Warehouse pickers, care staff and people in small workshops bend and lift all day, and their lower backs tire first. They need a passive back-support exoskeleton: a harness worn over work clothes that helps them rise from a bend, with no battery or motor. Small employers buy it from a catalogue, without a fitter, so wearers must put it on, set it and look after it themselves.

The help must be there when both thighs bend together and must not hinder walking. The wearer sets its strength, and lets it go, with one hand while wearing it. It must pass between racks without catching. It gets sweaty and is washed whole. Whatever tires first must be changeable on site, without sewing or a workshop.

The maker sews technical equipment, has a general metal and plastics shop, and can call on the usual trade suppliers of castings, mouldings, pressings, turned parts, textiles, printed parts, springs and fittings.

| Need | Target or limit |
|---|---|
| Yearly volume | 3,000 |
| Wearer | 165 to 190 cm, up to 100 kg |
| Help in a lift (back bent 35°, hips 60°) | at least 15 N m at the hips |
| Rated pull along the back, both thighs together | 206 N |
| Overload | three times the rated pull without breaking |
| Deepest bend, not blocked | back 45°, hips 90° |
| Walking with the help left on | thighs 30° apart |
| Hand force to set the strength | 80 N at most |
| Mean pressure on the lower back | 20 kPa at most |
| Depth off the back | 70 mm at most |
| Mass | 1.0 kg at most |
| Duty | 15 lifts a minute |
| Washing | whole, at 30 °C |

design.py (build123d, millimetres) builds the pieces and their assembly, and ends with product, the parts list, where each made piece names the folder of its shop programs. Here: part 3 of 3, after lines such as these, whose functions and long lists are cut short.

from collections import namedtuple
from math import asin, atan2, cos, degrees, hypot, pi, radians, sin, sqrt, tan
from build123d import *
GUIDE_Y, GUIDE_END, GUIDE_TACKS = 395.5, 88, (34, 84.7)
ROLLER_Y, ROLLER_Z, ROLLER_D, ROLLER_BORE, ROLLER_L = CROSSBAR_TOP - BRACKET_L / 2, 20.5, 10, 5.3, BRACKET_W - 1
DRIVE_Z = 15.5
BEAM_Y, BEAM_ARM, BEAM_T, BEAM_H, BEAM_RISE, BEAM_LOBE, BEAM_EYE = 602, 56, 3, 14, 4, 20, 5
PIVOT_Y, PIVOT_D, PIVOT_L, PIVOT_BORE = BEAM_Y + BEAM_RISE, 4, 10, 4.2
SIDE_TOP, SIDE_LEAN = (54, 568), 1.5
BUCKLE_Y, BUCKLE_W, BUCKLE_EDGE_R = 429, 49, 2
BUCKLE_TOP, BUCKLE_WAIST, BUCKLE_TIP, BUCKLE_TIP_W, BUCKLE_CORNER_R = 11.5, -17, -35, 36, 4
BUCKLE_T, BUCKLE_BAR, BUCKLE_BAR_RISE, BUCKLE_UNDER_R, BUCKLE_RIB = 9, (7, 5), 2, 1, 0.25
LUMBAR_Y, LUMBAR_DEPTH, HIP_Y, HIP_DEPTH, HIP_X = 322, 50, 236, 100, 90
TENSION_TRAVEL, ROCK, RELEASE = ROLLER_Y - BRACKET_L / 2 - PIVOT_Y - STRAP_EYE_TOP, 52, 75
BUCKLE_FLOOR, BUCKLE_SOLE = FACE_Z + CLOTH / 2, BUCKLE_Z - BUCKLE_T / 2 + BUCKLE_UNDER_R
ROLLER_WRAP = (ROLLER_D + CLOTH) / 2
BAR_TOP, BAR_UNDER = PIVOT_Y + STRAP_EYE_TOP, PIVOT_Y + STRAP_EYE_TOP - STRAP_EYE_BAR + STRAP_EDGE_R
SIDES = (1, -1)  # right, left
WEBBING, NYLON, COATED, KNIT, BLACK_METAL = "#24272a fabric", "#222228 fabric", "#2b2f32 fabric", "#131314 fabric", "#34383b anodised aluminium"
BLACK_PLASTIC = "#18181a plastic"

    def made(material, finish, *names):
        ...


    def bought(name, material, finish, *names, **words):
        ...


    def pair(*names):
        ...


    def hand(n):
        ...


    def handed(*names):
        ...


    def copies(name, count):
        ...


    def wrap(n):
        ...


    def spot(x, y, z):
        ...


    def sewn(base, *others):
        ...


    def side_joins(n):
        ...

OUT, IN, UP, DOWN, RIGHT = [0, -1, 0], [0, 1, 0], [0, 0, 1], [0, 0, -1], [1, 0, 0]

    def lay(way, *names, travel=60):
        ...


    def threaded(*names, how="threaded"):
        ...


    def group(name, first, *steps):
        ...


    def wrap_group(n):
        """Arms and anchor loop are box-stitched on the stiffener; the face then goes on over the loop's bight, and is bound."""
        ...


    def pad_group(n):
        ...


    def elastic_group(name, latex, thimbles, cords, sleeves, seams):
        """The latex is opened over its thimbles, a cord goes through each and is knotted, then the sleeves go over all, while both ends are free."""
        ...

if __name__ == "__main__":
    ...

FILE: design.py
    def stride(right, left):
        rock = asin((HIP_DEPTH + DRIVE_Z) * radians(right - left) / 2 / BEAM_ARM)
        right_in, left_in = ((BEAM_ARM * (1 - cos(rock)) + side * BEAM_RISE * sin(rock)) / (BEAM_Y + PRELOAD - GUIDE_Y) for side in SIDES)
        return {"right hip": right, "left hip": left, "differential": round(degrees(rock)),
                "right eye.turn": round(degrees(-rock - right_in)), "left eye.turn": round(degrees(left_in - rock))}

    PRELOAD, RATED_PULL = 45, 206
    SKELETON = ["Crossbar-1", "Roller bracket-1", "Axle-1", "Axle clip-1", "Spreader-1", "Saddle-1", *pair("Stay", "Stay pocket", "Crossbar loop"),
                *copies("Crossbar rivet", 3), *copies("Spreader rivet", 3)]
    PANEL = ["Back mesh-1", "Back pad-1", "Lumbar pad-1", "Lumbar plate-1", "Lower band-1", "Guide strap-1", "Window tape-1", "Keeper-1", "Cover-1", "Yoke-1", "Hood-1", "Label patch-1",
             *pair("Wing backing", "Side tab", "Ear"), "Central strap-1", "Hanger strap-1", "Tension strap-1"]
    HARNESS = [*pair("Pad face", "Pad foam", "Pad lining", "Pad binding", "Ear strap", "Chest rail"), *copies("Adjuster", 4), *copies("Adjuster tab", 4),
               "Right underarm strap-1", "Left underarm strap-1", "Chest loop-1", "Chest strap-1", "Chest plug-1", "Chest socket-1"]
    COVER_SEAMS = pair("Upper window seam", "Lower window seam", "Foot seam", "Rail seam")
    STITCHES = ["Long red tack-1", *copies("Red tack", 6), *copies("Bar tack", 12), *copies("Box stitch", 6), *copies("Stitch row", 8), *copies("Wide stitch row", 5),
                *COVER_SEAMS, *pair("Tab seam", "Ear seam", "Band seam", "Yoke seam", "Yoke lap seam"), "Hood seam-1", "Label seam-1"]

    product = {
        "name": "Passive back-support exosuit",
        "yearly": 3000,
        "pieces": {
            **made("fabric", KNIT, "Stay pocket", "Sheath", "Hook tape", *handed("loop tape")),
            **made("fabric", NYLON, "Cover", "Yoke", "Hood", "Wing backing", "Pad face", *handed("outer arm", "inner arm")),
            **made("fabric", COATED, "Lower band", "Label patch", "Side tab", "Ear", "Patch face", "Window tape"),
            **made("fabric", WEBBING, "Guide strap", "Keeper", "Crossbar loop", "Central strap", "Hanger strap", "Tension strap", "Anchor loop", "Adjuster tab", "Ear strap",
                   *handed("underarm strap"), "Chest rail", "Chest loop", "Chest strap"),
            **made("foam", KNIT, "Back pad", "Lumbar pad", "Patch backing"),  # foam that comes laminated with knit
            **made("foam", "black foam", "Pad foam"),
            **made("PP", "black plastic", "Patch stiffener"),
            **made("acetal (POM)", BLACK_PLASTIC, "Hanger fork", "Roller"),
            **made("rubber NR", "#c9a35a rubber", "Side latex", "Cross latex"),
            **made("stainless spring steel 301", "stainless steel", "Stay"),
            **made("aluminium 7075-T6", "aluminium", "Crossbar", "Spreader", "Lumbar plate", "Balance beam", "Thimble", "Cross thimble"),
            **made("aluminium 7075-T6", BLACK_METAL, "Hook", "Strap eye"),
            **made("aluminium 6061-T6", BLACK_METAL, "Saddle"),
            **made("aluminium 5052-H32", "aluminium", "Roller bracket"),
            # Knits come by the metre with their cells knitted in, and are only cut to outline; binding tape runs off the reel through a folder
            **bought("warp-knitted polyester mesh, by the metre", "fabric", KNIT, "Back mesh"),
            **bought("polyester spacer knit 2 mm, by the metre", "fabric", KNIT, "Pad lining", *handed("outer lining", "inner lining")),
            **bought("nylon binding tape 15 mm, by the metre", "fabric", NYLON, "Patch binding", *handed("outer binding", "inner binding")),
            **bought("knitted binding tape 16 mm, by the metre", "fabric", KNIT, "Pad binding"),
            **bought("tubular rivet 3x10, flat head", "stainless steel 304", "stainless steel", "Crossbar rivet", set=True),
            **bought("blind rivet 3x12, flat head", "stainless steel 304", "stainless steel", "Spreader rivet", set=True),
            **bought("grooved clevis pin 5x52, hardened to 45 HRC, passivated", "stainless steel 420", "stainless steel", "Axle"),
            **bought("DIN6799 4", "stainless spring steel 301", "stainless steel", "Axle clip", flexible=True),
            **bought("centre-grooved pin ISO 8742 4x10", "stainless steel 304", "stainless steel", "Pivot pin", "Fork pin"),
            **bought("braided cord 2 mm, polyester sheath on UHMWPE, 2 kN", "fabric", WEBBING, "Hanger cord", "Beam cord", "Hook cord", "Cross cord"),
            **bought("tubular nylon webbing 38 mm, 480 long, gathered", "fabric", KNIT, "Side sleeve"),
            **bought("tubular nylon webbing 25 mm, 280 long, gathered", "fabric", KNIT, "Cross sleeve"),
            **bought("ladder lock 38 mm, ribbed bar and lip, 800 N", "acetal (POM)", "#34383b plastic", "Central buckle"),
            **bought("ladder lock 25 mm", "acetal (POM)", BLACK_PLASTIC, "Adjuster"),
            **bought("side-release buckle 20 mm, plug with ladder lock", "acetal (POM)", BLACK_PLASTIC, "Chest plug"),
            **bought("side-release buckle 20 mm, socket", "acetal (POM)", BLACK_PLASTIC, "Chest socket"),
            **bought("bonded polyester thread Tex 70, red", "fabric", "#c8352e fabric", "Red tack", "Long red tack"),
            **bought("bonded polyester thread Tex 70, black", "fabric", "#08080a fabric", "Bar tack", "Box stitch", "Stitch row", "Wide stitch row", "Upper window seam",
                     "Lower window seam", "Foot seam", "Rail seam", "Tab seam", "Ear seam", "Patch seam", "Hood seam", "Label seam", "Band seam", "Yoke seam", "Yoke lap seam",
                     "Stiffener seam", "Anchor stitch", "Cuff seam", "Outer quilting", *handed("inner quilting")),
        },
        "bodies": {
            # A strap, cord or elastic that runs between two bodies is listed in one body only
            "seat": ["Cross sleeve-1", "Cross latex-1", *pair("Side sleeve", "Side latex")],
            "trunk": SKELETON + PANEL + HARNESS + STITCHES,
            "buckle": ["Central buckle-1"],
            "roller": ["Roller-1"],
            "hanger": ["Strap eye-1", "Hanger fork-1", "Fork pin-1", "Hanger cord-1"],
            "beam": ["Balance beam-1", "Pivot pin-1"],
            **{f"{hand(n).lower()} elastic": [f"{name}-{n}" for name in ("Beam cord", "Thimble", "Sheath")] for n in (1, 2)},
            **{f"{hand(n).lower()} thigh": [*wrap(n), f"Hook cord-{n}", f"Thimble-{n + 2}", f"Cross cord-{n}", f"Cross thimble-{n}", f"Cuff seam-{n}", f"Cuff seam-{n + 2}"]
               for n in (1, 2)},
        },
        # Each wrap closes by hook tape on loop tape, and the chest buckle snaps shut; the wearer does both, so neither is a join.
        # Each latex loop lies round its two thimbles. A tired elastic is slipped out of the slit eyes of hook and beam, the latter through
        # the upper window, and changed whole; no knot or seam is opened.
        "joins": [
            *sewn("Back pad-1", "Back mesh-1", "Cover-1"), *sewn("Back mesh-1", "Guide strap-1", *pair("Stay pocket")),
            *sewn("Back pad-1", "Lower band-1"), *(["Lumbar pad-1", other, "glue"] for other in ("Lumbar plate-1", "Lower band-1", "Back pad-1")),
            *sewn("Cover-1", "Window tape-1", "Keeper-1", "Yoke-1", *pair("Side tab"), *COVER_SEAMS), *sewn("Keeper-1", "Wide stitch row-4", "Wide stitch row-5"),
            *sewn("Yoke-1", "Hood-1"), *sewn("Label patch-1", "Hood-1", "Long red tack-1", "Label seam-1"),
            *sewn("Hood-1", "Hood seam-1"), *sewn("Guide strap-1", *copies("Bar tack", 12)[8:]),
            *sewn("Central strap-1", "Hanger strap-1", *pair("Wide stitch row")), *sewn("Tension strap-1", "Wide stitch row-3"),
            *([f"{bar} rivet-{n}", held, "stake"] for bar, held in (("Crossbar", "Roller bracket-1"), ("Spreader", "Saddle-1")) for n in (1, 2, 3)),
            ["Pivot pin-1", "Balance beam-1", "press"], ["Fork pin-1", "Strap eye-1", "press"],
            ["Central strap-1", "Central buckle-1", "tie"], ["Hanger strap-1", "Strap eye-1", "tie"],
            ["Hanger cord-1", "Strap eye-1", "tie"], ["Hanger cord-1", "Balance beam-1", "tie"],
            ["Tension strap-1", "Saddle-1", "tie"], ["Tension strap-1", "Central buckle-1", "tie"],
            *sewn("Chest loop-1", "Chest rail-1", "Chest socket-1"), ["Chest strap-1", "Chest rail-2", "tie"], ["Chest strap-1", "Chest plug-1", "tie"],
            *(join for n in (1, 2) for join in side_joins(n)),
        ],

        # The first three axes are the wearer's own, about the seat, where the elastics lie on the buttocks; no piece is their
        # bearing, and it is the wearer's muscles that hold them
        # The buckle and the hanger hang in webbing without a guide
        "joints": [
            {"name": "trunk flexion", "type": "hinge", "on": "seat", "moves": "trunk", "at": spot(0, LUMBAR_Y, -LUMBAR_DEPTH), "axis": [-1, 0, 0], "range": [0, 50], "hosted": True, "holds_by": "load"},
            *({"name": f"{hand(n).lower()} hip", "type": "hinge", "on": "seat", "moves": f"{hand(n).lower()} thigh", "at": spot(side * HIP_X, HIP_Y, -HIP_DEPTH), "axis": [1, 0, 0], "range": [-15, 105], "hosted": True, "holds_by": "load"}
              for n, side in zip((1, 2), SIDES)),
            {"name": "buckle", "type": "turn-slide", "on": "trunk", "moves": "buckle", "at": spot(0, BUCKLE_Y + BUCKLE_TOP - BUCKLE_UNDER_R, BUCKLE_SOLE), "axis": [0, 0, -1], "about": [-1, 0, 0],
             "range": {"slide": [0, TENSION_TRAVEL], "turn": [0, RELEASE]}, "holds_by": "hand"},
            {"name": "roller", "type": "hinge", "on": "trunk", "moves": "roller", "at": spot(0, ROLLER_Y, ROLLER_Z), "axis": [1, 0, 0]},
            {"name": "preload", "type": "slide", "on": "trunk", "moves": "hanger", "at": spot(0, BAR_TOP, DRIVE_Z), "axis": [0, 0, 1], "range": [0, TENSION_TRAVEL], "holds_by": ["Central buckle-1", "Tension strap-1"]},
            {"name": "differential", "type": "hinge", "on": "hanger", "moves": "beam", "at": spot(0, PIVOT_Y, DRIVE_Z), "axis": [0, 1, 0], "range": [-ROCK, ROCK], "holds_by": "load"},
            *({"name": f"{hand(n).lower()} eye", "type": "ball", "on": "beam", "moves": f"{hand(n).lower()} elastic", "at": spot(side * BEAM_ARM, BEAM_Y, DRIVE_Z), "axis": [0, 1, 0], "slack": True}
              for n, side in zip((1, 2), SIDES)),
        ],
        # The straps over the roller lift the hanger as far as the buckle goes down.
        "couples": [{"follows": "buckle.slide", "drive": "preload", "ratio": 1, "between": ["Central buckle-1", "Strap eye-1"]}],
        "stops": [{"joint": "preload", "at": TENSION_TRAVEL, "between": ["Strap eye-1", "Roller bracket-1"]},
                  *({"joint": "differential", "at": way * ROCK, "between": ["Balance beam-1", "Hanger fork-1"]} for way in (1, -1))],
        "slings": [*([f"Beam cord-{n}", "beam", f"{hand(n).lower()} elastic"] for n in (1, 2)), ["Hanger strap-1", "trunk", "hanger"], ["Hanger cord-1", "hanger", "beam"],
                   *([name, "trunk", "buckle"] for name in ("Central strap-1", "Tension strap-1")),
                   *([f"{name}-{n}", f"{hand(n).lower()} elastic", f"{hand(n).lower()} thigh"] for name in ("Side sleeve", "Side latex") for n in (1, 2)),
                   ["Cross sleeve-1", "right thigh", "left thigh"], ["Cross latex-1", "right thigh", "left thigh"]],
        # The side sleeves are limp, and give way to the guide strap and to each other's sheaths.
        "bends": [["Tension strap-1", "Cross sleeve-1"], *([f"Side sleeve-{n}", other] for n in (1, 2) for other in ("Guide strap-1", f"Sheath-{3 - n}"))],
        # Cover, yoke, band and panel are sewn while they are flat and empty. The few seams that follow the skeleton (band, ears, yoke's flanges)
        # lie flat and 4 mm or more from any metal, and the central straps' lap is lifted clear to be sewn.
        # The lumbar cushion, with its plate, is bonded on when all the seams behind it are sewn.
        # Cloth that is "wound" or "threaded" here is folded round its neighbours and sewn where it lies, and thread is stitched
        "order": [
            {"put": ["Back pad-1"]}, lay(OUT, "Back mesh-1"), lay(OUT, *pair("Stay pocket")), lay(OUT, "Guide strap-1"), lay(OUT, *copies("Bar tack", 12)[8:]),
            group("yoke", "Yoke-1", lay(OUT, "Hood-1"), lay(OUT, "Label patch-1", "Hood seam-1"), lay(OUT, "Long red tack-1", "Label seam-1")),
            group("cover", "Cover-1", lay(IN, "Window tape-1"), threaded("Keeper-1", how="wound"), lay(OUT, *pair("Side tab"), *COVER_SEAMS),
                  lay(OUT, *pair("Tab seam"), "Red tack-3", "Red tack-4", "Wide stitch row-4", "Wide stitch row-5"), lay(OUT, "@yoke"), lay(OUT, *pair("Yoke lap seam"))),
            lay(UP, "@cover", travel=400),
            group("lower frame", "Spreader-1", lay(OUT, "Tension strap-1"), lay(OUT, "Wide stitch row-3"), lay(RIGHT, "Saddle-1"), lay(IN, *copies("Spreader rivet", 3)),
                  lay(UP, *pair("Stay"), travel=30), {"put": ["Central buckle-1"], "along": "Tension strap-1"}, threaded("Central strap-1"), lay(OUT, *pair("Wide stitch row"))),
            lay(DOWN, "@lower frame", travel=400),
            group("band", "Lower band-1", threaded("Right underarm strap-1", "Left underarm strap-1"), lay(IN, *pair("Wing backing")),
                  lay(OUT, "Red tack-5", "Red tack-6", "Stitch row-3", "Stitch row-4", "Stitch row-7", "Stitch row-8")),
            lay(DOWN, "@band", travel=80), threaded(*pair("Band seam")),
            group("lumbar cushion", "Lumbar pad-1", lay(OUT, "Lumbar plate-1")), lay(IN, "@lumbar cushion"),
            group("differential", "Strap eye-1", threaded("Hanger strap-1"), lay(DOWN, "Hanger fork-1", travel=20), lay(OUT, "Fork pin-1", travel=15),
                  lay(DOWN, "Balance beam-1", travel=30), lay(OUT, "Pivot pin-1", travel=15), threaded("Hanger cord-1", how="tied"), lay(RIGHT, "Roller-1")),
            lay(UP, "@differential", travel=180),
            group("upper frame", "Crossbar-1", lay(OUT, "Roller bracket-1"), lay(IN, *copies("Crossbar rivet", 3)), threaded(*pair("Crossbar loop"), how="wound")),
            lay(UP, "@upper frame", travel=110), lay(RIGHT, "Axle-1"), lay(OUT, "Axle clip-1", travel=15),
            threaded(*pair("Ear strap")), lay(IN, "Box stitch-5", "Box stitch-6"), lay(OUT, *pair("Ear")),
            lay(OUT, *pair("Ear seam", "Red tack", "Stitch row"), "Stitch row-5", "Stitch row-6"), lay(OUT, *pair("Yoke seam")),
            pad_group(1), pad_group(2), lay(IN, "@right pad"), lay(IN, "@left pad"),
            threaded("Chest loop-1", "Chest strap-1"), {"put": ["Chest socket-1"], "along": "Chest loop-1"}, {"put": ["Chest plug-1"], "along": "Chest strap-1"},
            *(elastic_group(f"{hand(n).lower()} elastic", f"Side latex-{n}", [f"Thimble-{n}", f"Thimble-{n + 2}"], [f"Beam cord-{n}", f"Hook cord-{n}"],
                            [f"Sheath-{n}", f"Side sleeve-{n}"], [f"Cuff seam-{n}"]) for n in (1, 2)),
            elastic_group("cross elastic", "Cross latex-1", pair("Cross thimble"), pair("Cross cord"), ["Cross sleeve-1"], ["Cuff seam-3", "Cuff seam-4"]),
            *(lay([side * tan(radians(SIDE_LEAN)), 0, -1], f"@{hand(n).lower()} elastic", travel=300) for n, side in zip((1, 2), SIDES)),
            lay(DOWN, "@cross elastic", travel=40), wrap_group(1), wrap_group(2), lay(IN, "@right wrap"), lay(IN, "@left wrap"),
            *({"put": [f"Hook-{n}"], "along": f"Anchor loop-{n}"} for n in (1, 2)),
        ],
        "show": [
            {"move": {"preload": PRELOAD, "roller": round(degrees(PRELOAD / ROLLER_WRAP))}, "seconds": 0.9},  # pull the tail
            {"move": stride(30, 0), "seconds": 0.5}, {"move": stride(15, 15), "seconds": 0.35}, {"move": stride(0, 30), "seconds": 0.35}, {"move": stride(10, 10), "seconds": 0.4},  # walk
            {"move": {"trunk flexion": 35, "right hip": 62, "left hip": 62}, "seconds": 1.4},  # bend down
            {"move": {"trunk flexion": 0, "right hip": 0, "left hip": 0}, "seconds": 1.2},  # lift
            {"move": {"buckle.turn": 70}, "seconds": 0.4}, {"move": {"preload": 0, "roller": 0}, "seconds": 0.5}, {"move": {"buckle.turn": 0}, "seconds": 0.3},  # raise the tab to let go
        ],
        "stands": False,
        "part_of": "wearer",
        "mounted": ["Cross sleeve-1"],  # worn on the shoulders and thighs, and fixed to nothing; this sleeve only lies on the seat
        # Nothing is powered. Each side loop has 108 mm2 of rubber, and pulls with 80 N at the 210 mm of stretch of a lift;
        # 115 mm behind the hips the two give 18 N m. They reach the rated pull at 300 mm; at 335 mm the gathered sleeves are taut.
        "spec": {"grams": 720, "loads": [{"on": "Balance beam-1", "newtons": RATED_PULL, "way": DOWN}, {"on": "Roller-1", "newtons": 2 * RATED_PULL, "way": DOWN},
                                          {"on": "Saddle-1", "newtons": RATED_PULL, "way": UP}]},
    }
